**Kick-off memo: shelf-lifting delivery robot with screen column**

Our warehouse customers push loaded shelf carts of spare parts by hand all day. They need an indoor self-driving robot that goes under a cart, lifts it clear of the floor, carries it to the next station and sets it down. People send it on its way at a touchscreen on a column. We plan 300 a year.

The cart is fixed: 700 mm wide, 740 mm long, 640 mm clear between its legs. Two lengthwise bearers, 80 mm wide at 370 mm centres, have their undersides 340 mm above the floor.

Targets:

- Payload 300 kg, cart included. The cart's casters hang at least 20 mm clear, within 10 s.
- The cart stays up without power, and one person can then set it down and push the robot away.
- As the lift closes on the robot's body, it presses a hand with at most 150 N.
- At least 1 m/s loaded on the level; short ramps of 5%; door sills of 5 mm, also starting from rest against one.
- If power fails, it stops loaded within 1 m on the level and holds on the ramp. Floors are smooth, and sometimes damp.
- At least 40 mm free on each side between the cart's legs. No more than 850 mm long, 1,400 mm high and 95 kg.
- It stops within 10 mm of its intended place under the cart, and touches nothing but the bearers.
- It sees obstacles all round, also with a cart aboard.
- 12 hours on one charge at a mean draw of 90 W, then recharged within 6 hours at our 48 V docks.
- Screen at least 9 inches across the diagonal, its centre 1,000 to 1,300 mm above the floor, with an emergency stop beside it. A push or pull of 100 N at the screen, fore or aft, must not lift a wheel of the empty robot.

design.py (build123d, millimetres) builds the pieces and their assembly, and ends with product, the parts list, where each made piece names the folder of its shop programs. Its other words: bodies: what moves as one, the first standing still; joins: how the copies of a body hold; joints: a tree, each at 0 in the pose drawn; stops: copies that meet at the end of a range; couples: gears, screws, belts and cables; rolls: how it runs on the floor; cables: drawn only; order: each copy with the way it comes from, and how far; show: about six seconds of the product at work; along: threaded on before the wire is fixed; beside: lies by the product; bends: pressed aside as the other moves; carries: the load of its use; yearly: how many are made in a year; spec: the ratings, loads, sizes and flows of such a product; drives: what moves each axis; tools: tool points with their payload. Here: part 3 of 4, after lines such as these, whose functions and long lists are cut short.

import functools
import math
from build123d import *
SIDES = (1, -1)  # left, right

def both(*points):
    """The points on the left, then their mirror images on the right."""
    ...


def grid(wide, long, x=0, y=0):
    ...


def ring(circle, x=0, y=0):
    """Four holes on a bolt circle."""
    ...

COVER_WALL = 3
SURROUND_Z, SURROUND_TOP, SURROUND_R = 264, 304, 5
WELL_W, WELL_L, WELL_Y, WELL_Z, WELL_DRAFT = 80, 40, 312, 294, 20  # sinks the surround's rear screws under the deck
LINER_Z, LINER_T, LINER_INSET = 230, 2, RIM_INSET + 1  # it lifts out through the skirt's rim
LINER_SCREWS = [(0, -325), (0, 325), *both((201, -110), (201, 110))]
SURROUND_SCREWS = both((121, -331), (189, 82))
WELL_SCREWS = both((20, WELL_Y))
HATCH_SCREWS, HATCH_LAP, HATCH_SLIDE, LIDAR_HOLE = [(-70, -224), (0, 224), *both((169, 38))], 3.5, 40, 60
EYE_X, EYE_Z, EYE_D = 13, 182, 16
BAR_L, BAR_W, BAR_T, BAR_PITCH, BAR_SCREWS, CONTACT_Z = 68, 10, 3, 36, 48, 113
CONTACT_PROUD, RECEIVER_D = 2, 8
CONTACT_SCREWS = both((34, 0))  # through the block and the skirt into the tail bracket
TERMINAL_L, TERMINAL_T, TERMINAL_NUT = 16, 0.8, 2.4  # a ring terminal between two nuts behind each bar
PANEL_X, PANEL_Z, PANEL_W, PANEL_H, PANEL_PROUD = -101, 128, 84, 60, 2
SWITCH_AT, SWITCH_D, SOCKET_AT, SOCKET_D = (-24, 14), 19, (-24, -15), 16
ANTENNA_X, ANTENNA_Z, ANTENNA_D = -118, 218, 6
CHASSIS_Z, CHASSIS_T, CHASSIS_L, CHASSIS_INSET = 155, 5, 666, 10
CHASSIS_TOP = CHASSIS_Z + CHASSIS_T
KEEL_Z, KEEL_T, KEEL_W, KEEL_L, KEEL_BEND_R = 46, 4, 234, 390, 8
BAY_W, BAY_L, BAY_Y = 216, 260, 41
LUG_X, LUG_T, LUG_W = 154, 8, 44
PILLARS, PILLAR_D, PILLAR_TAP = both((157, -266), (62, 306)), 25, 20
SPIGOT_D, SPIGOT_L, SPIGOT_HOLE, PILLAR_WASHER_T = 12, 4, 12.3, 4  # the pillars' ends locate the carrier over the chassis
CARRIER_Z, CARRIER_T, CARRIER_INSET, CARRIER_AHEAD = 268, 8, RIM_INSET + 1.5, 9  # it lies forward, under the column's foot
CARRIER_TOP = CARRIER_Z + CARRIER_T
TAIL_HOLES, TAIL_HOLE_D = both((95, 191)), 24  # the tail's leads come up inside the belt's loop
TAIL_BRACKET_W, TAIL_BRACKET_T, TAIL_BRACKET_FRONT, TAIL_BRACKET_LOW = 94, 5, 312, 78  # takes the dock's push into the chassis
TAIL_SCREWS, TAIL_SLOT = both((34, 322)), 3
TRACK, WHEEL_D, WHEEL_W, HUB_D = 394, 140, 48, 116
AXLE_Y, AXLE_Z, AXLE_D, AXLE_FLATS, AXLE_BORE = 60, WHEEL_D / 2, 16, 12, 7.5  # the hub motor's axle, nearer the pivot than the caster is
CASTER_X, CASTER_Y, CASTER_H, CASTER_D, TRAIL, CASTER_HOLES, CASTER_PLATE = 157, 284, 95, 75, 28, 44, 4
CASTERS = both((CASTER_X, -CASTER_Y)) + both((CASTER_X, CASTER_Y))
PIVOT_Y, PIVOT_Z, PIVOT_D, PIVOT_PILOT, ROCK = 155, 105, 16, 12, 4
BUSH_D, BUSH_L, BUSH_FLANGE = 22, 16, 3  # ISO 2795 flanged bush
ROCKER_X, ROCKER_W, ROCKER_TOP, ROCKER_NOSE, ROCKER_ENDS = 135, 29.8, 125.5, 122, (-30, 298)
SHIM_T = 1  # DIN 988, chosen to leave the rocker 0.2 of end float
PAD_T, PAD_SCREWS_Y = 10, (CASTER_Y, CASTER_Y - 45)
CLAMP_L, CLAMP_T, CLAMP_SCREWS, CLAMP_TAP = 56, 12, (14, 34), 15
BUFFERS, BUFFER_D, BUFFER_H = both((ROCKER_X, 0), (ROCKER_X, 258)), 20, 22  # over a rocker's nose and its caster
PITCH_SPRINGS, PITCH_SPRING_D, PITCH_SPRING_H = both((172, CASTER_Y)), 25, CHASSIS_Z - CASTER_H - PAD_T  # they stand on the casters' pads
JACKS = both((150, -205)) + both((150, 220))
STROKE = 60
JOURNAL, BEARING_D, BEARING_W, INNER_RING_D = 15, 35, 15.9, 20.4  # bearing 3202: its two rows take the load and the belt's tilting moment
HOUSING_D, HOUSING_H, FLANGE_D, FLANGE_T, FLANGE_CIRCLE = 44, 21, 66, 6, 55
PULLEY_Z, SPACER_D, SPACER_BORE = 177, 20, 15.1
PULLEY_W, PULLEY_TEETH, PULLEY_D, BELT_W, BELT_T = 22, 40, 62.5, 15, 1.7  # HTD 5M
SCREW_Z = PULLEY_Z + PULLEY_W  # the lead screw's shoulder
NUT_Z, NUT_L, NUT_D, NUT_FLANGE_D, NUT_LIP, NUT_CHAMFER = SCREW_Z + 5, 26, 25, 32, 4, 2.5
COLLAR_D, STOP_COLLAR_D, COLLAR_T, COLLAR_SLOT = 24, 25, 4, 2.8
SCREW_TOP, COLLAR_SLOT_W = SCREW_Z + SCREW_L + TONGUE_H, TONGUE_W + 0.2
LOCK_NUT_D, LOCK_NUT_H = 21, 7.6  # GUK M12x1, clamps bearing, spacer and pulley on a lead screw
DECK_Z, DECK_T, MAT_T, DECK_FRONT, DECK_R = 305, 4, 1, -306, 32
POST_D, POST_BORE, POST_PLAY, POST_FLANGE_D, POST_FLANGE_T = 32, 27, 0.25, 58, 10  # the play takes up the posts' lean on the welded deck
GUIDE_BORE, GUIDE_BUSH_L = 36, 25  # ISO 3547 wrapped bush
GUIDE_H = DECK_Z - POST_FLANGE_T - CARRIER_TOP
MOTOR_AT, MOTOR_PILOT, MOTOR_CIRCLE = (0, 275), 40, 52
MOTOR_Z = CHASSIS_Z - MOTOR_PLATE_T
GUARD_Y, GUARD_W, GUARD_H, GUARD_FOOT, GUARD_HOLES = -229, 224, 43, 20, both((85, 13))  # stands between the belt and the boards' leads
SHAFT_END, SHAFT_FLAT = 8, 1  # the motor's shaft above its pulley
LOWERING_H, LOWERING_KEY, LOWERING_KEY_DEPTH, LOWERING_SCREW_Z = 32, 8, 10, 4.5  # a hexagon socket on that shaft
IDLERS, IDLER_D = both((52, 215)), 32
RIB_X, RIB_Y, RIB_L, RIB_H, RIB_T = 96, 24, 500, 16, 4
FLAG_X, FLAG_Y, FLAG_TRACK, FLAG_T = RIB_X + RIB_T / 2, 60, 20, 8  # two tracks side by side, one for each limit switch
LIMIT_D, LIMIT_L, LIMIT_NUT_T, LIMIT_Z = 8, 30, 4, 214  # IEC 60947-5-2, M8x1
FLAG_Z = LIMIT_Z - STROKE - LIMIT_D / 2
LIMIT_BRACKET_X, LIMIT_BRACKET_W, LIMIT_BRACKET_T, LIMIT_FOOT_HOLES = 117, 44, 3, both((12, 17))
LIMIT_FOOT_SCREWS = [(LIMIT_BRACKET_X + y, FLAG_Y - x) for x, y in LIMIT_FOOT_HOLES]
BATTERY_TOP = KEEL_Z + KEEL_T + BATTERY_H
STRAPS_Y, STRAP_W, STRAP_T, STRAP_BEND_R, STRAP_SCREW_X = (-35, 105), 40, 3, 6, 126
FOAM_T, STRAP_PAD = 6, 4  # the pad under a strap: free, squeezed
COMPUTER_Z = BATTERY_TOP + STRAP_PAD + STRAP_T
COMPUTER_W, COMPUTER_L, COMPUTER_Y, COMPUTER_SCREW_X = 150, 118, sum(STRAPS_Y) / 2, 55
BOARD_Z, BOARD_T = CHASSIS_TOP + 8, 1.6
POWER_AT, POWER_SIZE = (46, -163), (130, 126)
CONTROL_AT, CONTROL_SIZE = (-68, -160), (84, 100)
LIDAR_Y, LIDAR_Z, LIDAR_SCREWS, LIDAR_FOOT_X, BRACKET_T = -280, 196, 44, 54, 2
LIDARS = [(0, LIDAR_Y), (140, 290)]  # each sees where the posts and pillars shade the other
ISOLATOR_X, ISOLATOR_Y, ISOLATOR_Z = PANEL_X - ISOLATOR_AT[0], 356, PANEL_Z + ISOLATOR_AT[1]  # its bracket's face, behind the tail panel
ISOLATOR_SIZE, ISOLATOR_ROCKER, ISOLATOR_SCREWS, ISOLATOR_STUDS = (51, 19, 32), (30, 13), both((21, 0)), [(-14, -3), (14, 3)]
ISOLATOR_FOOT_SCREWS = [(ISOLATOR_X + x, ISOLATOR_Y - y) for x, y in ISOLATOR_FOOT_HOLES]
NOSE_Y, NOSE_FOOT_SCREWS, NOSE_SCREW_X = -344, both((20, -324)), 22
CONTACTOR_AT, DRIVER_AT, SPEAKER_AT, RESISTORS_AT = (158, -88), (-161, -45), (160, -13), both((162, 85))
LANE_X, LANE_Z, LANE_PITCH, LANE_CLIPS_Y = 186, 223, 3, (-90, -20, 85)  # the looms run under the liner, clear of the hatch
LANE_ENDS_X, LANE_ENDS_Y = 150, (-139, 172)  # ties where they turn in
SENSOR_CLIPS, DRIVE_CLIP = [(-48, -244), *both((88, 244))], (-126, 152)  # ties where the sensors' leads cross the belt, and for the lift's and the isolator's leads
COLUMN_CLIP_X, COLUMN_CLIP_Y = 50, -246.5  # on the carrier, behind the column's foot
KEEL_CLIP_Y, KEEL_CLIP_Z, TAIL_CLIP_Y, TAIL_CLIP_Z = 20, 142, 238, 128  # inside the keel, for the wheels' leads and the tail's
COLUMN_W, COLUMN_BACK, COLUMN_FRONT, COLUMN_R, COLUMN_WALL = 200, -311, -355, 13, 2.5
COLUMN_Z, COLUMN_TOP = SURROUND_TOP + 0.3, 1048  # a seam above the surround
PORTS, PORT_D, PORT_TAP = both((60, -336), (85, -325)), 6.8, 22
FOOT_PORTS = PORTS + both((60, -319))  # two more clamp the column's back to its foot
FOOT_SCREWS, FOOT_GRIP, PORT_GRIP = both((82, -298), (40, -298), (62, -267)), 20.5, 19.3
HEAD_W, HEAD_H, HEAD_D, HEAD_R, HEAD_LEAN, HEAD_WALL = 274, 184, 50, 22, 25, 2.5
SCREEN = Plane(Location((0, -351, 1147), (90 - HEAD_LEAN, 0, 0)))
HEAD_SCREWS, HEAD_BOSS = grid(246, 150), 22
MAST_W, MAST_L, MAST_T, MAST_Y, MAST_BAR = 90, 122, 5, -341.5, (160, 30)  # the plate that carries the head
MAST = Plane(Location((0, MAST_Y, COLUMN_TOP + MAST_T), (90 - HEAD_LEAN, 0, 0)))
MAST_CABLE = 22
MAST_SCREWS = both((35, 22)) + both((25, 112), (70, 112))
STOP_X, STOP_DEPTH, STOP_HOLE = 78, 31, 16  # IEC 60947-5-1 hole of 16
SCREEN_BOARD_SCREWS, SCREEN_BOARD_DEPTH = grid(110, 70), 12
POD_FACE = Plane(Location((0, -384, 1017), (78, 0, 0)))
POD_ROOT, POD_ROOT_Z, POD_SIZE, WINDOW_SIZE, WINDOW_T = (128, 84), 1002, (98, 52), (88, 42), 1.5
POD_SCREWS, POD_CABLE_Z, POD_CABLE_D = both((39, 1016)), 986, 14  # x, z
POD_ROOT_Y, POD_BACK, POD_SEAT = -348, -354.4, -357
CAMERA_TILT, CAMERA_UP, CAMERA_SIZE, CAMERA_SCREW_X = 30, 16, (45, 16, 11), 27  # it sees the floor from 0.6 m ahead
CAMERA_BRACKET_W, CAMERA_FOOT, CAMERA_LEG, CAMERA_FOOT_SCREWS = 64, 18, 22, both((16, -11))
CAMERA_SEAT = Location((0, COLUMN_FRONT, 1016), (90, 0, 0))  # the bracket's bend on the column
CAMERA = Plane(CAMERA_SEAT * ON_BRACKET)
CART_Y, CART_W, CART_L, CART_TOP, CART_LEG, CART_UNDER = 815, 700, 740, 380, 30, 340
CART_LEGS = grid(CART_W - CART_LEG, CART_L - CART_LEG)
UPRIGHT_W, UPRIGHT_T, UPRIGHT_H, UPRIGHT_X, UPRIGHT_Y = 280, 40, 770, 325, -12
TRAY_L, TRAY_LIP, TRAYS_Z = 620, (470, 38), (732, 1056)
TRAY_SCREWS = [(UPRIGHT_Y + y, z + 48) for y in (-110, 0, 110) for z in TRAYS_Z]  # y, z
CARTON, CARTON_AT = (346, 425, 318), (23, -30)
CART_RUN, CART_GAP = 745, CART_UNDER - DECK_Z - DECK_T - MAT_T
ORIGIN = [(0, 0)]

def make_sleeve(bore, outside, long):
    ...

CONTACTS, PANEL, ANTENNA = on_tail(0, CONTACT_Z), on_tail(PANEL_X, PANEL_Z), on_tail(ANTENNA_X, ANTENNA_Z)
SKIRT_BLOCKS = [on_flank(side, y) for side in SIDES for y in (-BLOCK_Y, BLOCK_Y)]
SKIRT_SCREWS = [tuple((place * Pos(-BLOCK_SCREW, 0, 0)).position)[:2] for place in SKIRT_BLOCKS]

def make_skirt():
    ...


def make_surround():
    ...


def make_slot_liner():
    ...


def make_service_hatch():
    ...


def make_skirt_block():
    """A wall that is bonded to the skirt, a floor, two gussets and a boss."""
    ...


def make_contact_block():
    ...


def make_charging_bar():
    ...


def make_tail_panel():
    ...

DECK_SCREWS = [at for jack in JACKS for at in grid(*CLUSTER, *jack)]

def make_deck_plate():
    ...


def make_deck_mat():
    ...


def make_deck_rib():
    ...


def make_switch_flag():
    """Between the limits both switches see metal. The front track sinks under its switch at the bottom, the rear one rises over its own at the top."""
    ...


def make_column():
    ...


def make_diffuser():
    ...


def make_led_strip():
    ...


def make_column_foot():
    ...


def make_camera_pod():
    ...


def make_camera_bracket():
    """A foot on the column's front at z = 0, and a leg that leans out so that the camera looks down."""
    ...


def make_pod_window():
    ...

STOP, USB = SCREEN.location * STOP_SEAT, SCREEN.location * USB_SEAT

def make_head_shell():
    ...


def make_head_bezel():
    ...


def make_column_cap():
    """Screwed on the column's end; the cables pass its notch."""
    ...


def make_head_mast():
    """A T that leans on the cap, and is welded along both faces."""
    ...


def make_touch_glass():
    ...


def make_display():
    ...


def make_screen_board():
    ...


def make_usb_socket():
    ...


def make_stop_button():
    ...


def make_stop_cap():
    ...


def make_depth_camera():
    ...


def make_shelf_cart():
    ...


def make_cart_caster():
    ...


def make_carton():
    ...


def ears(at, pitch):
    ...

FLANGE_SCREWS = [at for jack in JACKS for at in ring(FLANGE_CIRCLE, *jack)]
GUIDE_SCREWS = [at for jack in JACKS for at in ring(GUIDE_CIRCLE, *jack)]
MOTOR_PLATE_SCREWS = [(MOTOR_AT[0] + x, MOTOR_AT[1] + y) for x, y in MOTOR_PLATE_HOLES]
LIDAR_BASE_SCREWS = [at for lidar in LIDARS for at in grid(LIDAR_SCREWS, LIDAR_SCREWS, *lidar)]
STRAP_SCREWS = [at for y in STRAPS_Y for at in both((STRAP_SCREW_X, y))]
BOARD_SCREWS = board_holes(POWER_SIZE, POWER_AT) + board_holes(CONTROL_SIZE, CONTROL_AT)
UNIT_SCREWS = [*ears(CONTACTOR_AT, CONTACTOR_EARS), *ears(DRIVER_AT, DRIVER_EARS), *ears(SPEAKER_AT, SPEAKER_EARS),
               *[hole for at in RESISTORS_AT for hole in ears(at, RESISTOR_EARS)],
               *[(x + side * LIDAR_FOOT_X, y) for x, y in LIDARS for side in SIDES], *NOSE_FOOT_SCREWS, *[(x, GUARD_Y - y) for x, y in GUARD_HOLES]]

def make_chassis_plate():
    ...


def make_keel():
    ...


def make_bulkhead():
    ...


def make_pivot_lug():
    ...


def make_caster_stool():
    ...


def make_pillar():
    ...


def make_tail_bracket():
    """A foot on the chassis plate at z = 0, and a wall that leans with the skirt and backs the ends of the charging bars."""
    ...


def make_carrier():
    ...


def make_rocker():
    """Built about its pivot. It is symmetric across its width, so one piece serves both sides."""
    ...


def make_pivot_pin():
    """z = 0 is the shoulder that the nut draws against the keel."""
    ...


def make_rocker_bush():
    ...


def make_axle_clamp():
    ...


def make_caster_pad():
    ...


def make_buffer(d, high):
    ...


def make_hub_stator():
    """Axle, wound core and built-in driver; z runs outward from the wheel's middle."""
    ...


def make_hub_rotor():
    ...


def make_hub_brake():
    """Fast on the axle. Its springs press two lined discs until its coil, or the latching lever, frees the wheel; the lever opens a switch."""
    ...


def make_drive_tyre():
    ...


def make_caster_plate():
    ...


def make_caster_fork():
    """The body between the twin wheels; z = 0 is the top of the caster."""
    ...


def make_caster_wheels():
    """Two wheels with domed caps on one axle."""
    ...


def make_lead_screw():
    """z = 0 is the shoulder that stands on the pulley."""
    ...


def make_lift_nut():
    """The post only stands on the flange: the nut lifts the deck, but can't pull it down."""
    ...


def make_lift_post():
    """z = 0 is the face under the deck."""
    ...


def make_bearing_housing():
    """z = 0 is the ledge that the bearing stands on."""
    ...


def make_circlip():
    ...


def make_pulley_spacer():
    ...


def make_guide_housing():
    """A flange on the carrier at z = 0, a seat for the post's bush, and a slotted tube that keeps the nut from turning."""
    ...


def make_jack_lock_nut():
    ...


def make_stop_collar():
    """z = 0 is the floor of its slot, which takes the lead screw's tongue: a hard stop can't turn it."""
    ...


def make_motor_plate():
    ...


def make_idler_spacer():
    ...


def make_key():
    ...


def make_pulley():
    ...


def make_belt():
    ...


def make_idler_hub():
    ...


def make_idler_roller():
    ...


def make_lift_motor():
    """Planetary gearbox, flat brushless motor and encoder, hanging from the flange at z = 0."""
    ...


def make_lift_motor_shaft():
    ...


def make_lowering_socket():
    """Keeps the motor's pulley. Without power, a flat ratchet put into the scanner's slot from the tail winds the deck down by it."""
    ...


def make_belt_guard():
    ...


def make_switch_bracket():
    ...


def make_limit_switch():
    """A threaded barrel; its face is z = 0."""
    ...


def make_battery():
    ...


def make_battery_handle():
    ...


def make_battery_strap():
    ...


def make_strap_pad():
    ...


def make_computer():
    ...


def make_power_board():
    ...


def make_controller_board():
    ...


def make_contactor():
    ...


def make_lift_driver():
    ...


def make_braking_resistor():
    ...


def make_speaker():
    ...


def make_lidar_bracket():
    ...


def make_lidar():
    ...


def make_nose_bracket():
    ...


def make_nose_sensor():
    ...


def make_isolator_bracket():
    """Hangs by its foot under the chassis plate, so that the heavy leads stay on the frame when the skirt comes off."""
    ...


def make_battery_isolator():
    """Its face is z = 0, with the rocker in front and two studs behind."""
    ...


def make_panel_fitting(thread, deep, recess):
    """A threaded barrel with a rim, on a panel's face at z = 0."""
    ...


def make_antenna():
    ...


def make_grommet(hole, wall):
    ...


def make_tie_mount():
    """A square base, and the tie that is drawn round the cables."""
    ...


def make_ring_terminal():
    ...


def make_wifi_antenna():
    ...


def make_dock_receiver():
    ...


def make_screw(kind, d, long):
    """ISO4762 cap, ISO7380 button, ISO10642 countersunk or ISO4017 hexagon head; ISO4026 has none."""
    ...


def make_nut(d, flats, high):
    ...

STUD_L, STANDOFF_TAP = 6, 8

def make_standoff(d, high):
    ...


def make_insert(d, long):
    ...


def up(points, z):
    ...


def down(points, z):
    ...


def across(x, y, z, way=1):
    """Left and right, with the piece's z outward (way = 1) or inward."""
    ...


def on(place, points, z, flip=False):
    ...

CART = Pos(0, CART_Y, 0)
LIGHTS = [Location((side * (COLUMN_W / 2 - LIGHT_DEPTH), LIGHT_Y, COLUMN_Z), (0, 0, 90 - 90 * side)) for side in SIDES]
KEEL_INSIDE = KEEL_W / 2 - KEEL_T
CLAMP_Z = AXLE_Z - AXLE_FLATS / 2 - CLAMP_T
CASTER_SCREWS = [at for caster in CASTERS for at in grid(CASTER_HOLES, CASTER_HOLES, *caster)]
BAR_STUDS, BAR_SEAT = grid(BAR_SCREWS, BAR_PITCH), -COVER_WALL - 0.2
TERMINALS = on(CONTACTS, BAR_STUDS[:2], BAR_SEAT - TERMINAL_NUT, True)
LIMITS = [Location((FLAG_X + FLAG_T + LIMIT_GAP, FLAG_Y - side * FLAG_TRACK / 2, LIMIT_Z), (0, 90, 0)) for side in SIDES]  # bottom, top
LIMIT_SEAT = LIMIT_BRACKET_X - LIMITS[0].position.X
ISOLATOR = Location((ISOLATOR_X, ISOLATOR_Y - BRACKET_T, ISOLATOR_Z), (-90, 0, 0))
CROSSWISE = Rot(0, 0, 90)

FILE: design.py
TIES = {"Keel": [at * CROSSWISE for at in across(KEEL_INSIDE, KEEL_CLIP_Y, KEEL_CLIP_Z, -1)] + across(KEEL_INSIDE, TAIL_CLIP_Y, TAIL_CLIP_Z, -1),
        "Slot liner": down([*both(*[(LANE_X, y) for y in LANE_CLIPS_Y]), *SENSOR_CLIPS, DRIVE_CLIP], LINER_Z)
        + [at * CROSSWISE for at in down(both(*[(LANE_ENDS_X, y) for y in LANE_ENDS_Y]), LINER_Z)],
        "Carrier": [at * CROSSWISE for at in up(both((COLUMN_CLIP_X, COLUMN_CLIP_Y)), CARRIER_TOP)]}

PLACES = {
    # frame
    "Chassis plate": up(ORIGIN, CHASSIS_Z),
    "Keel": up(ORIGIN, KEEL_Z),
    "Bulkhead": [Location((0, BAY_Y + side * (BAY_L + KEEL_T) / 2 + KEEL_T / 2, KEEL_Z + KEEL_T), (90, 0, 0)) for side in SIDES],
    "Pivot lug": [Pos(side * (LUG_X + LUG_T / 2) - LUG_T / 2, PIVOT_Y, PIVOT_Z) * Plane.YZ.location for side in SIDES],
    "Caster stool": up(CASTERS[:2], CASTER_H),
    "Pillar": up(PILLARS, CHASSIS_TOP),
    "Pillar washer": down(PILLARS, CHASSIS_Z) + up(PILLARS, CARRIER_TOP),
    "Pillar foot screw": down(PILLARS, CHASSIS_Z - PILLAR_WASHER_T),
    "Carrier": up(ORIGIN, CARRIER_Z),
    "Carrier screw": up(PILLARS, CARRIER_TOP + PILLAR_WASHER_T),
    "Plate grommet": up(TAIL_HOLES, CHASSIS_Z) + on(MAST.location, [(0, MAST_CABLE)], 0),
    "Tail bracket": up(ORIGIN, CHASSIS_TOP),
    "Tail bracket screw": up(TAIL_SCREWS, CHASSIS_TOP + TAIL_BRACKET_T),
    # wheels and suspension
    "Rocker": up(both((ROCKER_X, PIVOT_Y)), PIVOT_Z),
    "Rocker bush": [across(ROCKER_X + way * ROCKER_W / 2, PIVOT_Y, PIVOT_Z, way)[k] for k in (0, 1) for way in SIDES],
    "Rocker shim": across(LUG_X, PIVOT_Y, PIVOT_Z, -1),
    "Pivot pin": across(KEEL_W / 2, PIVOT_Y, PIVOT_Z),
    "Pivot washer": across(KEEL_INSIDE, PIVOT_Y, PIVOT_Z, -1),
    "Pivot nut": across(KEEL_INSIDE - 2, PIVOT_Y, PIVOT_Z, -1),
    "Hub motor stator": across(TRACK / 2, AXLE_Y, AXLE_Z),
    "Hub motor brake": across(TRACK / 2, AXLE_Y, AXLE_Z),
    "Hub motor rotor": across(TRACK / 2, AXLE_Y, AXLE_Z),
    "Drive tyre": across(TRACK / 2, AXLE_Y, AXLE_Z),
    "Axle clamp": up(both((ROCKER_X, AXLE_Y)), CLAMP_Z),
    "Clamp screw": down([at for side in SIDES for at in grid(*CLAMP_SCREWS, side * ROCKER_X, AXLE_Y)], CLAMP_Z),
    "Caster pad": [Location((*CASTERS[2], CASTER_H)), Location((*CASTERS[3], CASTER_H + PAD_T), (0, 180, 0))],
    "Pad screw": up(both(*[(ROCKER_X, y) for y in PAD_SCREWS_Y]), ROCKER_TOP),
    "Rocker buffer": up(BUFFERS, CHASSIS_Z),
    "Pitch spring": up(PITCH_SPRINGS, CHASSIS_Z),
    "Caster plate": up(CASTERS, CASTER_H),
    "Caster fork": up(CASTERS, CASTER_H),
    "Caster wheels": [Location((x, y - TRAIL, CASTER_D / 2), (0, 90, 0)) for x, y in CASTERS],
    "Caster bolt, thread lock": down(CASTER_SCREWS, CASTER_H - CASTER_PLATE),
    # lift
    "Bearing housing": up(JACKS, CHASSIS_Z),
    "Housing screw": up(FLANGE_SCREWS, CHASSIS_TOP + FLANGE_T),
    "Jack bearing outer": up(JACKS, CHASSIS_Z),
    "Jack bearing inner": up(JACKS, CHASSIS_Z),
    "Bearing circlip": up(JACKS, CHASSIS_Z + BEARING_W),
    "Pulley spacer": up(JACKS, CHASSIS_Z + BEARING_W),
    "Lead screw": up(JACKS, SCREW_Z),
    "Jack washer": down(JACKS, CHASSIS_Z),
    "Jack lock nut": down(JACKS, CHASSIS_Z - 1.5),
    "Key": up([*JACKS, MOTOR_AT], PULLEY_Z + PULLEY_W / 2),
    "Pulley": up([*JACKS, MOTOR_AT], PULLEY_Z),
    "Belt": up(ORIGIN, PULLEY_Z + PULLEY_W / 2),
    "Lift nut": up(JACKS, NUT_Z),
    "Lift post": up(JACKS, DECK_Z),
    "Stop collar": up(JACKS, SCREW_TOP),
    "Collar screw, thread lock": up(JACKS, SCREW_TOP + COLLAR_T),
    "Guide housing": up(JACKS, CARRIER_TOP),
    "Guide bush": up(JACKS, CARRIER_TOP + GUIDE_H - GUIDE_BUSH_L - 1),
    "Guide screw": down(GUIDE_SCREWS, CARRIER_Z),
    "Motor plate": up([MOTOR_AT], MOTOR_Z),
    "Motor plate screw": down(MOTOR_PLATE_SCREWS, MOTOR_Z),
    "Lift motor": up([MOTOR_AT], MOTOR_Z),
    "Lift motor shaft": up([MOTOR_AT], MOTOR_Z),
    "Lowering socket": up([MOTOR_AT], SCREW_Z),
    "Socket set screw": [Location((*MOTOR_AT, SCREW_Z + LOWERING_SCREW_Z), (90, 0, 0)) * Pos(0, 0, JOURNAL / 2 - SHAFT_FLAT + 6)],
    "Motor screw": up(ring(MOTOR_CIRCLE, *MOTOR_AT), CHASSIS_Z),
    "Idler spacer": up(IDLERS, CHASSIS_TOP),
    "Idler hub": up(IDLERS, PULLEY_Z),
    "Idler roller": up(IDLERS, PULLEY_Z),
    "Idler bolt": up(IDLERS, SCREW_Z),
    "Idler washer": down(IDLERS, CHASSIS_Z),
    "Idler nut": down(IDLERS, CHASSIS_Z - 2),
    "Switch bracket": [Location((LIMIT_BRACKET_X, FLAG_Y, CHASSIS_TOP), (0, 0, -90))],
    "Limit switch": LIMITS,
    "Limit switch nut": [at * Pos(0, 0, LIMIT_SEAT + z) for z in (-LIMIT_NUT_T, LIMIT_BRACKET_T) for at in LIMITS],
    # deck
    "Deck plate": up(ORIGIN, DECK_Z),
    "Deck rib": [Pos(side * RIB_X - RIB_T / 2, RIB_Y, DECK_Z) * Plane.YZ.location for side in SIDES],
    "Switch flag": [Pos(FLAG_X, FLAG_Y, FLAG_Z) * Plane.YZ.location],
    "Deck mat": up(ORIGIN, DECK_Z + DECK_T),
    "Deck screw": up(DECK_SCREWS, DECK_Z + DECK_T),
    # electrics
    "Battery": [Pos(0, BAY_Y, KEEL_Z + KEEL_T)],
    "Battery handle": [Pos(0, BAY_Y, BATTERY_TOP)],
    "Strap pad": [Pos(0, y, BATTERY_TOP + STRAP_PAD - FOAM_T) for y in STRAPS_Y],
    "Battery strap": [Pos(0, y, CHASSIS_TOP) for y in STRAPS_Y],
    "Strap screw": up(STRAP_SCREWS, CHASSIS_TOP + STRAP_T),
    "Computer": [Pos(0, COMPUTER_Y, COMPUTER_Z)],
    "Computer screw": up([at for y in STRAPS_Y for at in both((COMPUTER_SCREW_X, y))], COMPUTER_Z + 3),
    "Power board": up([POWER_AT], BOARD_Z),
    "Controller board": up([CONTROL_AT], BOARD_Z),
    "Board standoff": up(BOARD_SCREWS, CHASSIS_TOP),
    "Board screw": up(BOARD_SCREWS, BOARD_Z + BOARD_T),
    "Contactor": up([CONTACTOR_AT], CHASSIS_TOP),
    "Lift driver": up([DRIVER_AT], CHASSIS_TOP),
    "Braking resistor": up(RESISTORS_AT, CHASSIS_TOP),
    "Speaker": up([SPEAKER_AT], CHASSIS_TOP),
    "Isolator bracket": down([(ISOLATOR_X, ISOLATOR_Y)], CHASSIS_Z),
    "Battery isolator": [ISOLATOR],
    "Isolator screw": on(ISOLATOR, ISOLATOR_SCREWS, BRACKET_T),
    "Unit screw, nylon patch": down(ISOLATOR_FOOT_SCREWS, CHASSIS_Z - BRACKET_T) + up(UNIT_SCREWS, CHASSIS_TOP + BRACKET_T)
    + up(LIMIT_FOOT_SCREWS, CHASSIS_TOP + LIMIT_BRACKET_T),
    "Belt guard": [Location((0, GUARD_Y, CHASSIS_TOP), (0, 0, 180))],
    "Lidar bracket": up(LIDARS, CHASSIS_TOP),
    "Lidar": up(LIDARS, LIDAR_Z),
    "Lidar screw": down(LIDAR_BASE_SCREWS, LIDAR_Z - BRACKET_T),
    "Nose bracket": [Pos(0, NOSE_Y, CHASSIS_TOP)],
    "Nose sensor": [Location((0, NOSE_Y, EYE_Z), (90, 0, 0))],
    "Nose sensor screw": [Location((side * NOSE_SCREW_X, NOSE_Y + BRACKET_T, EYE_Z), (-90, 0, 0)) for side in SIDES],
    # base covers
    "Slot liner": up(ORIGIN, LINER_Z),
    "Liner standoff": up(LINER_SCREWS + HATCH_SCREWS, CHASSIS_TOP),
    "Liner screw": up(LINER_SCREWS, LINER_Z + LINER_T),
    "Service hatch": up(ORIGIN, LINER_Z + LINER_T),
    "Hatch screw": up(HATCH_SCREWS, LINER_Z + 2 * LINER_T),
    "Tie mount": [at for places in TIES.values() for at in places],
    "Skirt": [Location()],
    "Skirt block": SKIRT_BLOCKS,
    "Skirt insert": down(SKIRT_SCREWS, CHASSIS_TOP),
    "Skirt screw": down(SKIRT_SCREWS, CHASSIS_Z),
    "Contact block": [CONTACTS],
    "Contact screw": on(CONTACTS, CONTACT_SCREWS, CONTACT_PROUD + 1),
    "Charging bar": on(CONTACTS, ears((0, 0), BAR_PITCH), CONTACT_PROUD),
    "Bar screw": on(CONTACTS, BAR_STUDS, CONTACT_PROUD + BAR_T),
    "Terminal nut": on(CONTACTS, BAR_STUDS[:2], BAR_SEAT, True),
    "Ring terminal": TERMINALS,
    "Bar nut": on(CONTACTS, BAR_STUDS[2:], BAR_SEAT, True) + [at * Pos(0, 0, TERMINAL_T) for at in TERMINALS],
    "Dock receiver": [CONTACTS],
    "Tail panel": [PANEL],
    "Main switch": on(PANEL, [SWITCH_AT], PANEL_PROUD),
    "Switch nut": on(PANEL, [SWITCH_AT], -COVER_WALL - 0.35, True),
    "Charging socket": on(PANEL, [SOCKET_AT], PANEL_PROUD),
    "Panel nut": on(PANEL, [SOCKET_AT], -COVER_WALL - 0.35, True) + on(STOP, ORIGIN, -HEAD_WALL, True),
    "Antenna": [ANTENNA],
    "Antenna nut": on(ANTENNA, ORIGIN, -COVER_WALL, True),
    "Surround": [Location()],
    "Surround standoff": up(SURROUND_SCREWS, CARRIER_TOP),
    "Well standoff": up(WELL_SCREWS, CARRIER_TOP),
    "Surround screw": up(SURROUND_SCREWS, SURROUND_TOP) + up(WELL_SCREWS, WELL_Z),
    # column
    "Column foot": up(ORIGIN, CARRIER_TOP),
    "Foot screw": up(FOOT_SCREWS, CARRIER_TOP + FOOT_GRIP),
    "Column": up(ORIGIN, COLUMN_Z),
    "Column screw": down(FOOT_PORTS, COLUMN_Z - PORT_GRIP),
    "LED strip": [place * Pos(0, 0, 2) for place in LIGHTS],
    "Diffuser": LIGHTS,
    "Pod grommet": [Location((0, COLUMN_FRONT, POD_CABLE_Z), (-90, 0, 0))],
    "Camera pod": [Location()],
    "Pod screw": on(Plane.XZ.location, POD_SCREWS, -POD_SEAT),
    "Depth camera": [CAMERA.location],
    "Camera bracket": [CAMERA_SEAT],
    "Camera screw": on(CAMERA.location, both((CAMERA_SCREW_X, 0)), 2) + on(CAMERA_SEAT, CAMERA_FOOT_SCREWS, BRACKET_T),
    "Pod window": on(POD_FACE.location, ORIGIN, -WINDOW_T),
    # head
    "Column cap": up(ORIGIN, COLUMN_TOP),
    "Head mast": [MAST.location],
    "Cap screw": up(PORTS, COLUMN_TOP + MAST_T),
    "Head shell": [SCREEN.location],
    "Shell insert": on(MAST.location, MAST_SCREWS, 0),
    "Shell screw": on(MAST.location, MAST_SCREWS, MAST_T),
    "Stop button": [STOP],
    "Stop cap": [STOP],
    "USB socket": [USB],
    "Wi-Fi antenna": [STOP * Location((-2 * STOP_X, 0, -HEAD_WALL), (180, 0, 0))],
    "Head bezel": [SCREEN.location],
    "Bezel insert": on(SCREEN.location, HEAD_SCREWS, -HEAD_BOSS, True),
    "Bezel screw": on(SCREEN.location, HEAD_SCREWS, -HEAD_BOSS - 3, True),
    "Touch glass": [SCREEN.location],
    "Display": [SCREEN.location],
    "Screen board": on(SCREEN.location, ORIGIN, -SCREEN_BOARD_DEPTH),
    "Screen board screw": on(SCREEN.location, SCREEN_BOARD_SCREWS, -SCREEN_BOARD_DEPTH - BOARD_T, True),
    # the cart and its load
    "Shelf cart": [CART],
    "Cart caster": on(CART, CART_LEGS, 0),
    "Tray screw": [CART * at for y, z in TRAY_SCREWS for at in across(UPRIGHT_X - UPRIGHT_T / 2 - 2, y, z, -1)],
    "Carton": [CART * Pos(*CARTON_AT, z) for z in (CART_TOP, TRAYS_Z[0] + 2)],
}


def placed(name, piece):
    return [place * piece for place in PLACES[name]]


if __name__ == "__main__":
    assembly = Compound(children=[
        *placed("Chassis plate", make_chassis_plate()),  # Chassis plate
        *placed("Keel", make_keel()),  # Keel
        *placed("Bulkhead", make_bulkhead()),  # Bulkhead
        *placed("Pivot lug", make_pivot_lug()),  # Pivot lug
        *placed("Caster stool", make_caster_stool()),  # Caster stool
        *placed("Pillar", make_pillar()),  # Pillar
        *placed("Pillar washer", make_sleeve(8.4, 23, PILLAR_WASHER_T)),  # Pillar washer
        *placed("Pillar foot screw", make_screw("ISO4762", 8, 20)),  # Pillar foot screw
        *placed("Carrier", make_carrier()),  # Carrier
        *placed("Carrier screw", make_screw("ISO4762", 8, 20)),  # Carrier screw
        *placed("Plate grommet", make_grommet(TAIL_HOLE_D, CHASSIS_T)),  # Plate grommet
        *placed("Tail bracket", make_tail_bracket()),  # Tail bracket
        *placed("Tail bracket screw", make_screw("ISO4762", 6, 12)),  # Tail bracket screw
        *placed("Rocker", make_rocker()),  # Rocker
        *placed("Rocker bush", make_rocker_bush()),  # Rocker bush
        *placed("Rocker shim", make_sleeve(PIVOT_D + 0.1, BUSH_D, SHIM_T)),  # Rocker shim
        *placed("Pivot pin", make_pivot_pin()),  # Pivot pin
        *placed("Pivot washer", make_sleeve(10.5, 20, 2)),  # Pivot washer
        *placed("Pivot nut", make_nut(10, 16, 11.4)),  # Pivot nut
        *placed("Hub motor stator", make_hub_stator()),  # Hub motor stator
        *placed("Hub motor brake", make_hub_brake()),  # Hub motor brake
        *placed("Hub motor rotor", make_hub_rotor()),  # Hub motor rotor
        *placed("Drive tyre", make_drive_tyre()),  # Drive tyre
        *placed("Axle clamp", make_axle_clamp()),  # Axle clamp
        *placed("Clamp screw", make_screw("ISO4762", 6, 25)),  # Clamp screw
        *placed("Caster pad", make_caster_pad()),  # Caster pad
        *placed("Pad screw", make_screw("ISO4762", 8, 30)),  # Pad screw
        *placed("Rocker buffer", make_buffer(BUFFER_D, BUFFER_H)),  # Rocker buffer
        *placed("Pitch spring", make_buffer(PITCH_SPRING_D, PITCH_SPRING_H)),  # Pitch spring
        *placed("Caster plate", make_caster_plate()),  # Caster plate
        *placed("Caster fork", make_caster_fork()),  # Caster fork
        *placed("Caster wheels", make_caster_wheels()),  # Caster wheels
        *placed("Caster bolt, thread lock", make_screw("ISO4017", 6, 10)),  # Caster bolt, thread lock
        *placed("Bearing housing", make_bearing_housing()),  # Bearing housing
        *placed("Housing screw", make_screw("ISO4762", 5, 12)),  # Housing screw
        *placed("Jack bearing outer", make_sleeve(INNER_RING_D + 0.1, BEARING_D, BEARING_W)),  # Jack bearing outer
        *placed("Jack bearing inner", make_sleeve(JOURNAL, INNER_RING_D, BEARING_W)),  # Jack bearing inner
        *placed("Bearing circlip", make_circlip()),  # Bearing circlip
        *placed("Pulley spacer", make_pulley_spacer()),  # Pulley spacer
        *placed("Lead screw", make_lead_screw()),  # Lead screw
        *placed("Jack washer", make_sleeve(12.2, 18, 1.5)),  # Jack washer
        *placed("Jack lock nut", make_jack_lock_nut()),  # Jack lock nut
        *placed("Key", make_key()),  # Key
        *placed("Pulley", make_pulley()),  # Pulley
        *placed("Belt", make_belt()),  # Belt
        *placed("Lift nut", make_lift_nut()),  # Lift nut
        *placed("Lift post", make_lift_post()),  # Lift post
        *placed("Stop collar", make_stop_collar()),  # Stop collar
        *placed("Collar screw, thread lock", make_screw("ISO4762", 6, 16)),  # Collar screw, thread lock
        *placed("Guide housing", make_guide_housing()),  # Guide housing
        *placed("Guide bush", make_sleeve(POST_D, GUIDE_BORE + 0.07, GUIDE_BUSH_L)),  # Guide bush
        *placed("Guide screw", make_screw("ISO7380", 5, 16)),  # Guide screw
        *placed("Motor plate", make_motor_plate()),  # Motor plate
        *placed("Motor plate screw", make_screw("ISO4762", 6, 12)),  # Motor plate screw
        *placed("Lift motor", make_lift_motor()),  # Lift motor
        *placed("Lift motor shaft", make_lift_motor_shaft()),  # Lift motor shaft
        *placed("Lowering socket", make_lowering_socket()),  # Lowering socket
        *placed("Socket set screw", make_screw("ISO4026", 5, 6)),  # Socket set screw
        *placed("Motor screw", make_screw("ISO4762", 5, 12)),  # Motor screw
        *placed("Idler spacer", make_idler_spacer()),  # Idler spacer
        *placed("Idler hub", make_idler_hub()),  # Idler hub
        *placed("Idler roller", make_idler_roller()),  # Idler roller
        *placed("Idler bolt", make_screw("ISO4762", 10, 60)),  # Idler bolt
        *placed("Idler washer", make_sleeve(10.5, 20, 2)),  # Idler washer
        *placed("Idler nut", make_nut(10, 16, 11.4)),  # Idler nut
        *placed("Switch bracket", make_switch_bracket()),  # Switch bracket
        *placed("Limit switch", make_limit_switch()),  # Limit switch
        *placed("Limit switch nut", make_nut(LIMIT_D, 13, LIMIT_NUT_T)),  # Limit switch nut
        *placed("Deck plate", make_deck_plate()),  # Deck plate
        *placed("Deck rib", make_deck_rib()),  # Deck rib
        *placed("Switch flag", make_switch_flag()),  # Switch flag
        *placed("Deck mat", make_deck_mat()),  # Deck mat
        *placed("Deck screw", make_screw("ISO10642", 5, 12)),  # Deck screw
        *placed("Battery", make_battery()),  # Battery
        *placed("Battery handle", make_battery_handle()),  # Battery handle
        *placed("Strap pad", make_strap_pad()),  # Strap pad
        *placed("Battery strap", make_battery_strap()),  # Battery strap
        *placed("Strap screw", make_screw("ISO4762", 5, 8)),  # Strap screw
        *placed("Computer", make_computer()),  # Computer
        *placed("Computer screw", make_screw("ISO4762", 3, 6)),  # Computer screw
        *placed("Power board", make_power_board()),  # Power board
        *placed("Controller board", make_controller_board()),  # Controller board
        *placed("Board standoff", make_standoff(3, BOARD_Z - CHASSIS_TOP)),  # Board standoff
        *placed("Board screw", make_screw("ISO4762", 3, 6)),  # Board screw
        *placed("Contactor", make_contactor()),  # Contactor
        *placed("Lift driver", make_lift_driver()),  # Lift driver
        *placed("Braking resistor", make_braking_resistor()),  # Braking resistor
        *placed("Speaker", make_speaker()),  # Speaker
        *placed("Isolator bracket", make_isolator_bracket()),  # Isolator bracket
        *placed("Battery isolator", make_battery_isolator()),  # Battery isolator
        *placed("Isolator screw", make_screw("ISO7380", 3, 6)),  # Isolator screw
        *placed("Unit screw, nylon patch", make_screw("ISO7380", 4, 8)),  # Unit screw, nylon patch
        *placed("Belt guard", make_belt_guard()),  # Belt guard
        *placed("Lidar bracket", make_lidar_bracket()),  # Lidar bracket
        *placed("Lidar", make_lidar()),  # Lidar
        *placed("Lidar screw", make_screw("ISO4762", 3, 8)),  # Lidar screw
        *placed("Nose bracket", make_nose_bracket()),  # Nose bracket
        *placed("Nose sensor", make_nose_sensor()),  # Nose sensor
        *placed("Nose sensor screw", make_screw("ISO4762", 3, 8)),  # Nose sensor screw
        *placed("Slot liner", make_slot_liner()),  # Slot liner
        *placed("Liner standoff", make_standoff(4, LINER_Z - CHASSIS_TOP)),  # Liner standoff
        *placed("Liner screw", make_screw("ISO7380", 4, 8)),  # Liner screw
        *placed("Service hatch", make_service_hatch()),  # Service hatch
        *placed("Hatch screw", make_screw("ISO7380", 4, 10)),  # Hatch screw
        *placed("Tie mount", make_tie_mount()),  # Tie mount
        *placed("Skirt", make_skirt()),  # Skirt
        *placed("Skirt block", make_skirt_block()),  # Skirt block
        *placed("Skirt insert", make_insert(4, 4)),  # Skirt insert
        *placed("Skirt screw", make_screw("ISO7380", 4, 10)),  # Skirt screw
        *placed("Contact block", make_contact_block()),  # Contact block
        *placed("Contact screw", make_screw("ISO10642", 3, 12)),  # Contact screw
        *placed("Charging bar", make_charging_bar()),  # Charging bar
        *placed("Bar screw", make_screw("ISO10642", 3, 16)),  # Bar screw
        *placed("Terminal nut", make_nut(3, 5.5, TERMINAL_NUT)),  # Terminal nut
        *placed("Ring terminal", make_ring_terminal()),  # Ring terminal
        *placed("Bar nut", make_nut(3, 5.5, 4)),  # Bar nut
        *placed("Dock receiver", make_dock_receiver()),  # Dock receiver
        *placed("Tail panel", make_tail_panel()),  # Tail panel
        *placed("Main switch", make_panel_fitting(SWITCH_D, 24, 0.5)),  # Main switch
        *placed("Switch nut", make_nut(SWITCH_D, 22, 3)),  # Switch nut
        *placed("Charging socket", make_panel_fitting(SOCKET_D, 20, 10)),  # Charging socket
        *placed("Panel nut", make_nut(SOCKET_D, 19, 3)),  # Panel nut
        *placed("Antenna", make_antenna()),  # Antenna

        *placed("Antenna nut", make_nut(ANTENNA_D, 10, 3.2)),  # Antenna nut
        *placed("Surround", make_surround()),  # Surround
        *placed("Surround standoff", make_standoff(4, SURROUND_TOP - COVER_WALL - CARRIER_TOP)),  # Surround standoff
        *placed("Well standoff", make_standoff(4, WELL_Z - COVER_WALL - CARRIER_TOP)),  # Well standoff
        *placed("Surround screw", make_screw("ISO7380", 4, 8)),  # Surround screw
        *placed("Column foot", make_column_foot()),  # Column foot
        *placed("Foot screw", make_screw("ISO4762", 6, 30)),  # Foot screw
        *placed("Column", make_column()),  # Column
        *placed("Column screw", make_screw("ISO4762", 8, 35)),  # Column screw
        *placed("LED strip", make_led_strip()),  # LED strip
        *placed("Diffuser", make_diffuser()),  # Diffuser
        *placed("Pod grommet", make_grommet(POD_CABLE_D, COLUMN_WALL)),  # Pod grommet
        *placed("Camera pod", make_camera_pod()),  # Camera pod
        *placed("Pod screw", make_screw("ISO4762", 3, 8)),  # Pod screw
        *placed("Depth camera", make_depth_camera()),  # Depth camera
        *placed("Camera bracket", make_camera_bracket()),  # Camera bracket
        *placed("Camera screw", make_screw("ISO4762", 3, 6)),  # Camera screw
        *placed("Pod window", make_pod_window()),  # Pod window
        *placed("Column cap", make_column_cap()),  # Column cap
        *placed("Head mast", make_head_mast()),  # Head mast
        *placed("Cap screw", make_screw("ISO7380", 8, 20)),  # Cap screw
        *placed("Head shell", make_head_shell()),  # Head shell
        *placed("Shell insert", make_insert(4, 6)),  # Shell insert
        *placed("Shell screw", make_screw("ISO7380", 4, 10)),  # Shell screw
        *placed("Stop button", make_stop_button()),  # Stop button
        *placed("Stop cap", make_stop_cap()),  # Stop cap
        *placed("USB socket", make_usb_socket()),  # USB socket
        *placed("Wi-Fi antenna", make_wifi_antenna()),  # Wi-Fi antenna
        *placed("Head bezel", make_head_bezel()),  # Head bezel
        *placed("Bezel insert", make_insert(3, 6)),  # Bezel insert
        *placed("Bezel screw", make_screw("ISO4762", 3, 8)),  # Bezel screw
        *placed("Touch glass", make_touch_glass()),  # Touch glass
        *placed("Display", make_display()),  # Display
        *placed("Screen board", make_screen_board()),  # Screen board
        *placed("Screen board screw", make_screw("ISO4762", 3, 6)),  # Screen board screw
        *placed("Shelf cart", make_shelf_cart()),  # Shelf cart
        *placed("Cart caster", make_cart_caster()),  # Cart caster
        *placed("Tray screw", make_screw("ISO7380", 6, 10)),  # Tray screw
        *placed("Carton", make_carton()),  # Carton
    ])


# ================================================================ the product

HUB_MOTOR = "brushless servo hub motor 140 mm, 48 V 5.5 A, 8.5 N m, with built-in driver, magnetic encoder and spring-applied twin-disc brake 20 N m with release switch, IP65"
LIFT_MOTOR = "brushless gear motor 48 V 200 W 3000 rpm with encoder and planetary gearbox 25:1"
CASTER = "heavy-duty twin-wheel swivel castor 75 mm, steel body, polyurethane treads on ball bearings, 250 kg"
JACK_BEARING = "double-row angular contact ball bearing 3202-2RS, 15 x 35 x 15.9"
BATTERY = "LiFePO4 battery 48 V 24 Ah with BMS protection, thermistor, CAN port and folding handle"
IDLER = "smooth idler pulley 32 mm on ball bearings"
STOP_BUTTON = "emergency stop button 16 mm, latching, 2 NC"
TOUCHSCREEN = "10.1 inch touchscreen display, 1280 x 800, with cover glass"
SHELF_CART = "shelf cart 700 x 740 with two trays"
COARSE = {3: 0.5, 4: 0.7, 5: 0.8, 6: 1, 8: 1.25, 10: 1.5}


def made(name, material, finish):
    return name, {"folder": name.lower().replace(" ", "_"), "material": material, "finish": finish}


def bought(name, what, **more):
    return name, {"bought": what, **more}


def thread(d, start, end, at=(0, 0), pitch=None, male=False):
    return {"male": male, "d": d, "pitch": pitch or COARSE[d], "from": [*at, start], "to": [*at, end]}


def standoff_threads(d, high):
    return [thread(d, 0, -STUD_L, male=True), thread(d, high, max(high - STANDOFF_TAP, 1))]


PIECES = dict([
    made("Chassis plate", "structural steel S355", "black paint"),
    made("Keel", "structural steel S355", "black paint"),
    made("Bulkhead", "structural steel S355", "black paint"),
    made("Pivot lug", "structural steel S355", "black paint"),
    made("Caster stool", "mild steel S235", "black paint"),
    made("Pillar", "free-cutting steel 11SMnPb30", "blackened steel"),
    bought("Pillar washer", "hardened washer 8.4 x 23 x 4, DIN 6340", finish="blackened steel", material="steel", grams=11),
    bought("Pillar foot screw", "ISO4762 M8x20"),
    made("Carrier", "structural steel S355", "black paint"),
    bought("Carrier screw", "ISO4762 M8x20"),
    bought("Plate grommet", "cable grommet for a 24 mm hole", finish="black rubber", material="rubber"),
    made("Tail bracket", "mild steel S235", "zinc steel"),
    bought("Tail bracket screw", "ISO4762 M6x12"),
    made("Rocker", "aluminium 6061-T6", "aluminium"),
    bought("Rocker bush", "flanged sintered bronze bush 16 x 22 x 16, ISO 2795", finish="bronze", material="sintered bronze", grams=24),
    bought("Rocker shim", "shim washer 16 x 22 x 1, DIN 988", finish="steel", material="steel", grams=1),
    made("Pivot pin", "alloy steel 42CrMo4", "blackened steel"),
    bought("Pivot washer", "ISO7089 M10"),
    bought("Pivot nut", "ISO7040 M10"),
    bought("Hub motor stator", HUB_MOTOR, finish="steel", material="steel", grams=1750),
    bought("Hub motor brake", HUB_MOTOR, finish="blackened steel", material="steel", grams=1150),
    bought("Hub motor rotor", HUB_MOTOR, finish="dark grey paint", material="aluminium", grams=1000),
    bought("Drive tyre", HUB_MOTOR, finish="black rubber", material="rubber", grams=250),
    made("Axle clamp", "structural steel S355", "zinc steel"),
    bought("Clamp screw", "ISO4762 M6x25"),
    made("Caster pad", "mild steel S235", "zinc steel"),
    bought("Pad screw", "ISO4762 M8x30"),
    bought("Rocker buffer", "rubber buffer 20 x 22 with M6 stud, 70 Shore A", finish="black rubber", material="rubber", grams=14, threads=[thread(6, 0, 8, male=True)]),
    bought("Pitch spring", "rubber buffer 25 x 50 with M6 stud, 45 Shore A", finish="black rubber", material="rubber", grams=36, threads=[thread(6, 0, 8, male=True)]),
    bought("Caster plate", CASTER, finish="zinc steel", material="steel", grams=180),
    bought("Caster fork", CASTER, finish="#77787b paint", material="steel", grams=520),
    bought("Caster wheels", CASTER, finish="#8e8f92 plastic", material="PA6", grams=330),
    bought("Caster bolt, thread lock", "ISO4017 M6x10"),
    made("Bearing housing", "aluminium 6061-T6", "aluminium"),
    bought("Housing screw", "ISO4762 M5x12"),
    bought("Jack bearing outer", JACK_BEARING, finish="steel", material="bearing steel 100Cr6", grams=48),
    bought("Jack bearing inner", JACK_BEARING, finish="steel", material="bearing steel 100Cr6", grams=18),
    bought("Bearing circlip", "internal circlip 35 x 1.5, DIN 472", finish="blackened steel", material="spring steel", grams=4, flexible=True),
    made("Pulley spacer", "free-cutting steel 11SMnPb30", "blackened steel"),
    made("Lead screw", "steel C45", "steel"),
    bought("Jack washer", "support washer 12 x 18 x 1.5, DIN 988", finish="steel", material="steel", grams=2),
    bought("Jack lock nut", "slotted bearing lock nut GUK M12x1 with nylon insert", finish="zinc steel", material="steel", grams=9, threads=[thread(12, 0, LOCK_NUT_H, pitch=1)]),
    bought("Key", "parallel key 5 x 5 x 18, DIN 6885", finish="steel", material="steel C45", grams=3),
    bought("Pulley", "timing pulley HTD 5M, 40 teeth, bore 15 with keyway", finish="aluminium", material="aluminium", grams=170),
    bought("Belt", "toothed belt HTD 1850-5M-15, 5 mm pitch", finish="black rubber", material="rubber", grams=105),
    made("Lift nut", "phosphor bronze", "bronze"),
    made("Lift post", "steel C45", "chrome"),
    made("Stop collar", "free-cutting steel 11SMnPb30", "zinc steel"),
    bought("Collar screw, thread lock", "ISO4762 M6x16"),
    made("Guide housing", "aluminium 6061-T6", "black anodised aluminium"),
    bought("Guide bush", "PTFE-lined wrapped bush 32 x 36 x 25, ISO 3547", finish="bronze", material="phosphor bronze", grams=40),
    bought("Guide screw", "ISO7380 M5x16"),
    made("Motor plate", "structural steel S355", "zinc steel"),
    bought("Motor plate screw", "ISO4762 M6x12"),
    bought("Lift motor", LIFT_MOTOR, finish="dark grey paint", material="steel", grams=1750, threads=[thread(5, 0, -12, at) for at in ring(MOTOR_CIRCLE)]),
    bought("Lift motor shaft", LIFT_MOTOR, finish="steel", material="steel", grams=230),
    made("Lowering socket", "steel C45", "blackened steel"),
    bought("Socket set screw", "ISO4026 M5x6"),
    bought("Motor screw", "ISO4762 M5x12"),
    made("Idler spacer", "free-cutting steel 11SMnPb30", "zinc steel"),
    bought("Idler hub", IDLER, finish="steel", material="steel", grams=35),
    bought("Idler roller", IDLER, finish="aluminium", material="aluminium", grams=30),
    bought("Idler bolt", "ISO4762 M10x60"),
    bought("Idler washer", "ISO7089 M10"),
    bought("Idler nut", "ISO7040 M10"),
    made("Switch bracket", "steel DC01", "zinc steel"),
    bought("Limit switch", "inductive proximity sensor M8x1 x 30, flush, 2 mm range, 12 V, NPN, normally open", finish="nickel", material="brass", grams=12,
           threads=[thread(LIMIT_D, 0, LIMIT_L, pitch=1, male=True)]),
    bought("Limit switch nut", "thin nut M8x1, ISO 8675", finish="nickel", material="brass", grams=3, threads=[thread(LIMIT_D, 0, LIMIT_NUT_T, pitch=1)]),
    made("Deck plate", "structural steel S355", "black paint"),
    made("Deck rib", "structural steel S355", "black paint"),
    made("Switch flag", "structural steel S355", "black paint"),
    made("Deck mat", "rubber NBR", "#66686a rubber"),
    bought("Deck screw", "ISO10642 M5x12", finish="#76787a paint"),
    bought("Battery", BATTERY, finish="#27508f paint", material="steel", grams=10500),
    bought("Battery handle", BATTERY, finish="zinc steel", material="steel", grams=85),
    made("Strap pad", "foam", "black rubber"),
    made("Battery strap", "structural steel S355", "zinc steel"),
    bought("Strap screw", "ISO4762 M5x8"),
    bought("Computer", "fanless navigation computer 12 V 15 W with 4G modem", finish="dark grey paint", material="aluminium", grams=650),
    bought("Computer screw", "ISO4762 M3x6"),
    made("Power board", "FR4", "green plastic"),
    made("Controller board", "FR4", "green plastic"),
    bought("Board standoff", "hexagon spacer M3 x 8, male-female", finish="zinc steel", material="steel", threads=standoff_threads(3, BOARD_Z - CHASSIS_TOP)),
    bought("Board screw", "ISO4762 M3x6"),
    bought("Contactor", "sealed DC contactor 50 A, coil 12 V 3 W", finish="black plastic", material="PBT-GF30", grams=120),
    bought("Lift driver", "servo driver 48 V 10 A, CANopen", finish="black paint", material="aluminium", grams=260),
    bought("Braking resistor", "aluminium-housed braking resistor 10 ohm 50 W", finish="#c8a040 paint", material="aluminium", grams=35),
    bought("Speaker", "boxed speaker 8 ohm 5 W", finish="black plastic", material="ABS", grams=45),
    made("Isolator bracket", "steel DC01", "zinc steel"),
    bought("Battery isolator", "rocker circuit breaker, 1 pole, 80 V DC 40 A, with M5 studs", finish="black plastic", material="PBT-GF30", grams=65,
           threads=[thread(3, 0, -6, at) for at in ISOLATOR_SCREWS]),
    bought("Isolator screw", "ISO7380 M3x6"),
    bought("Unit screw, nylon patch", "ISO7380 M4x8"),
    made("Belt guard", "steel DC01", "zinc steel"),
    made("Lidar bracket", "steel DC01", "zinc steel"),
    bought("Lidar", "360 degree time-of-flight lidar 25 m, 12 V 3 W", finish="black plastic", material="aluminium", grams=190, threads=[thread(3, 0, 8, at) for at in grid(LIDAR_SCREWS, LIDAR_SCREWS)]),
    bought("Lidar screw", "ISO4762 M3x8"),
    made("Nose bracket", "steel DC01", "zinc steel"),
    bought("Nose sensor", "two-eyed range sensor 5 V 0.5 W", finish="black plastic", material="aluminium", grams=25, threads=[thread(3, 0, 8, at) for at in both((NOSE_SCREW_X, 0))]),
    bought("Nose sensor screw", "ISO4762 M3x8"),
    made("Slot liner", "ABS", "black plastic"),
    bought("Liner standoff", "hexagon spacer M4 x 70, male-female", finish="zinc steel", material="steel", threads=standoff_threads(4, LINER_Z - CHASSIS_TOP)),
    bought("Liner screw", "ISO7380 M4x8"),
    made("Service hatch", "ABS", "black plastic"),
    bought("Hatch screw", "ISO7380 M4x10"),
    bought("Tie mount", "self-adhesive mount with nylon tie", finish="black plastic", material="PA6", grams=2),
    made("Skirt", "ABS", "white plastic"),
    made("Skirt block", "ABS", "white plastic"),
    bought("Skirt insert", "INSERT M4x4"),
    bought("Skirt screw", "ISO7380 M4x10"),
    made("Contact block", "PA12", "white plastic"),
    bought("Contact screw", "ISO10642 M3x12", finish="white paint"),
    made("Charging bar", "copper", "nickel"),
    bought("Bar screw", "ISO10642 M3x16", finish="brass", material="brass"),
    bought("Terminal nut", "ISO4032 M3", finish="brass", material="brass"),
    bought("Ring terminal", "crimp ring terminal M3 for 1.5 mm2", finish="nickel", material="copper", grams=1),
    bought("Bar nut", "ISO10511 M3"),
    bought("Dock receiver", "infrared docking receiver 5 V", finish="black plastic", material="PC", grams=2),
    made("Tail panel", "PA12", "light grey plastic"),
    bought("Main switch", "latching push switch 19 mm, 48 V 2 A", finish="steel", material="stainless steel 304", grams=22, threads=[thread(SWITCH_D, 0, -14, pitch=1, male=True)]),
    bought("Switch nut", "panel nut M19x1", finish="zinc steel", material="steel", grams=3, threads=[thread(SWITCH_D, 0, 3, pitch=1)]),
    bought("Charging socket", "GX16 charging socket, 2 poles, 7 A", finish="blackened steel", material="zinc", grams=12, threads=[thread(SOCKET_D, 0, -14, pitch=1, male=True)]),
    bought("Panel nut", "panel nut M16x1", finish="zinc steel", material="steel", grams=3, threads=[thread(SOCKET_D, 0, 3, pitch=1)]),
    bought("Antenna", "4G stub antenna with M6 stud", finish="black plastic", material="ABS", grams=8, threads=[thread(ANTENNA_D, 0, -10, male=True)]),
    bought("Antenna nut", "ISO4035 M6"),
    made("Surround", "ABS", "white plastic"),
    bought("Surround standoff", "hexagon spacer M4 x 25, male-female", finish="zinc steel", material="steel", threads=standoff_threads(4, SURROUND_TOP - COVER_WALL - CARRIER_TOP)),
    bought("Well standoff", "hexagon spacer M4 x 15, male-female", finish="zinc steel", material="steel", threads=standoff_threads(4, WELL_Z - COVER_WALL - CARRIER_TOP)),
    bought("Surround screw", "ISO7380 M4x8"),
    made("Column foot", "aluminium 6061-T6", "aluminium"),
    bought("Foot screw", "ISO4762 M6x30"),
    made("Column", "aluminium 6063-T6", "white paint"),
    bought("Column screw", "ISO4762 M8x35"),
    bought("LED strip", "blue LED strip 12 V 3 W, 30 a metre, self-adhesive", finish="#bfe0ff plastic", material="PET", grams=20),
    made("Diffuser", "PC", "#4f9dff plastic"),
    bought("Pod grommet", "cable grommet for a 14 mm hole", finish="black rubber", material="rubber"),
    made("Camera pod", "ABS", "white plastic"),
    bought("Pod screw", "ISO4762 M3x8"),
    bought("Depth camera", "depth camera module, USB, 5 V 2 W", finish="black plastic", material="aluminium", grams=20),
    made("Camera bracket", "steel DC01", "zinc steel"),
    bought("Camera screw", "ISO4762 M3x6"),
    made("Pod window", "acrylic", "black plastic"),
    made("Column cap", "structural steel S355", "black paint"),
    made("Head mast", "structural steel S355", "black paint"),
    bought("Cap screw", "ISO7380 M8x20"),
    made("Head shell", "ABS", "white plastic"),
    bought("Shell insert", "INSERT M4x6"),
    bought("Shell screw", "ISO7380 M4x10"),
    bought("Stop button", STOP_BUTTON, finish="black plastic", material="PA6", grams=18, threads=[thread(STOP_HOLE, 0, -12, pitch=1, male=True)]),
    bought("Stop cap", STOP_BUTTON, finish="#d8283c plastic", material="PA6", grams=8),
    bought("USB socket", "USB-C panel socket", finish="black plastic", material="PBT-GF30", grams=4),
    bought("Wi-Fi antenna", "self-adhesive Wi-Fi antenna", finish="black plastic", material="PET", grams=2),
    made("Head bezel", "ABS", "white plastic"),
    bought("Bezel insert", "INSERT M3x6"),
    bought("Bezel screw", "ISO4762 M3x8"),
    bought("Touch glass", TOUCHSCREEN, finish="#141416 plastic", material="glass", grams=85),
    bought("Display", TOUCHSCREEN, finish="#6f8fd0 plastic", grams=330, threads=[thread(3, -SCREEN_BOARD_DEPTH, -6, at) for at in SCREEN_BOARD_SCREWS]),
    bought("Screen board", "Android single-board computer 12 V 6 W with Wi-Fi", finish="green plastic", material="FR4", grams=75),
    bought("Screen board screw", "ISO4762 M3x6"),
    bought("Shelf cart", SHELF_CART, finish="black paint", material="steel", grams=20000, prop=True),
    bought("Cart caster", SHELF_CART, finish="zinc steel", material="steel", grams=185, prop=True),
    bought("Tray screw", SHELF_CART, finish="zinc steel", material="steel", grams=3, prop=True),
    bought("Carton", "carton of spare parts", finish="#a8805f paint", material="card", grams=5000, prop=True),
])


def every(*names):
    return [f"{name}-{k + 1}" for name in names for k in range(len(PLACES[name]))]


def share(k, count, *names):
    """The copies that belong to the k-th of count like groups."""
    return [copy for name in names for copy in every(name)[k * len(PLACES[name]) // count:(k + 1) * len(PLACES[name]) // count]]


def pairs(first, second, how):
    """Joins each copy of the first piece to its copy of the second."""
    many, few = every(first), every(second)
    return [[copy, few[k * len(few) // len(many)], how] for k, copy in enumerate(many)]


def hinge(name, parent, at, axis, **more):
    return {"name": name, "type": "hinge", "on": parent, "moves": name, "at": list(at), "axis": list(axis), **more}


X, Y, UP, DOWN = Vector(1, 0, 0), Vector(0, 1, 0), Vector(0, 0, 1), Vector(0, 0, -1)
HANDS = ("left", "right")
CORNERS = ("front left", "front right", "rear left", "rear right")
CASTER_CARRIERS = ("frame", "frame", "left rocker", "right rocker")
HUB_PARTS = ("Hub motor stator", "Hub motor brake", "Hub motor rotor", "Drive tyre")
SCREW_PARTS = ("Lead screw", "Jack bearing inner", "Pulley spacer", "Jack washer", "Jack lock nut", "Stop collar", "Collar screw, thread lock")
PULLEY_PARTS = ("Pulley", "Key")
CART_PARTS = ("Shelf cart", "Cart caster", "Tray screw")
CART_WAY = Vector(0, -CART_RUN, -CART_GAP)  # from where the cart is parked to its seat on the deck
TIED_TO = dict(zip(every("Tie mount"), [host for host, places in TIES.items() for _ in places]))

BODIES = {
    "frame": ["Chassis plate-1"],
    **{f"{hand} rocker": share(k, 2, "Rocker", "Rocker bush", "Hub motor stator", "Hub motor brake", "Axle clamp", "Clamp screw", "Caster pad", "Pad screw")
       + share(k + 2, 4, "Caster plate", "Caster bolt, thread lock") for k, hand in enumerate(HANDS)},
    **{f"{hand} wheel": share(k, 2, "Hub motor rotor", "Drive tyre") for k, hand in enumerate(HANDS)},
    **{f"{corner} swivel": share(k, 4, "Caster fork") for k, corner in enumerate(CORNERS)},
    **{f"{corner} caster": share(k, 4, "Caster wheels") for k, corner in enumerate(CORNERS)},
    "deck": every("Deck plate", "Deck rib", "Switch flag", "Deck mat", "Deck screw", "Lift post", "Lift nut"),
    **{f"{corner} screw": share(k, 4, *SCREW_PARTS) + share(k, 5, *PULLEY_PARTS) for k, corner in enumerate(CORNERS)},
    "lift motor": every("Lift motor shaft", "Lowering socket", "Socket set screw") + share(4, 5, *PULLEY_PARTS),
    **{f"{hand} idler": share(k, 2, "Idler roller") for k, hand in enumerate(HANDS)},
    "cart": every(*CART_PARTS, "Carton"),
}

JOINTS = [
    # Going forward, a rocker puts 62% of its load on a drive wheel and the rest on a rear caster, and swings where the floor is uneven.
    # The frame stands on the rockers' pivots and, under the column, on the front casters.
    *[hinge(f"{hand} rocker", "frame", (side * ROCKER_X, PIVOT_Y, PIVOT_Z), X, range=[-ROCK, ROCK]) for hand, side in zip(HANDS, SIDES)],
    *[hinge(f"{hand} wheel", f"{hand} rocker", (side * TRACK / 2, AXLE_Y, AXLE_Z), X) for hand, side in zip(HANDS, SIDES)],
    *[hinge(f"{corner} swivel", carrier, (*at, CASTER_H - 18), UP) for corner, carrier, at in zip(CORNERS, CASTER_CARRIERS, CASTERS)],
    *[hinge(f"{corner} caster", f"{corner} swivel", (x, y - TRAIL, CASTER_D / 2), X) for corner, (x, y) in zip(CORNERS, CASTERS)],
    {"name": "lift", "type": "slide", "on": "frame", "moves": "deck", "at": [*JACKS[0], CARRIER_TOP], "axis": UP, "range": [0, STROKE]},
    *[hinge(f"{corner} screw", "frame", (*at, CHASSIS_TOP), UP) for corner, at in zip(CORNERS, JACKS)],
    hinge("lift motor", "frame", (*MOTOR_AT, CHASSIS_Z), UP),
    *[hinge(f"{hand} idler", "frame", (*at, PULLEY_Z + PULLEY_W / 2), UP) for hand, at in zip(HANDS, IDLERS)],
    {"name": "cart", "type": "slide", "on": "deck", "moves": "cart", "at": [0, CART_Y, CART_UNDER], "axis": CART_WAY.normalized(),
     "range": [0, CART_WAY.length], "loose": True, "after": {"lift": CART_GAP}},
]
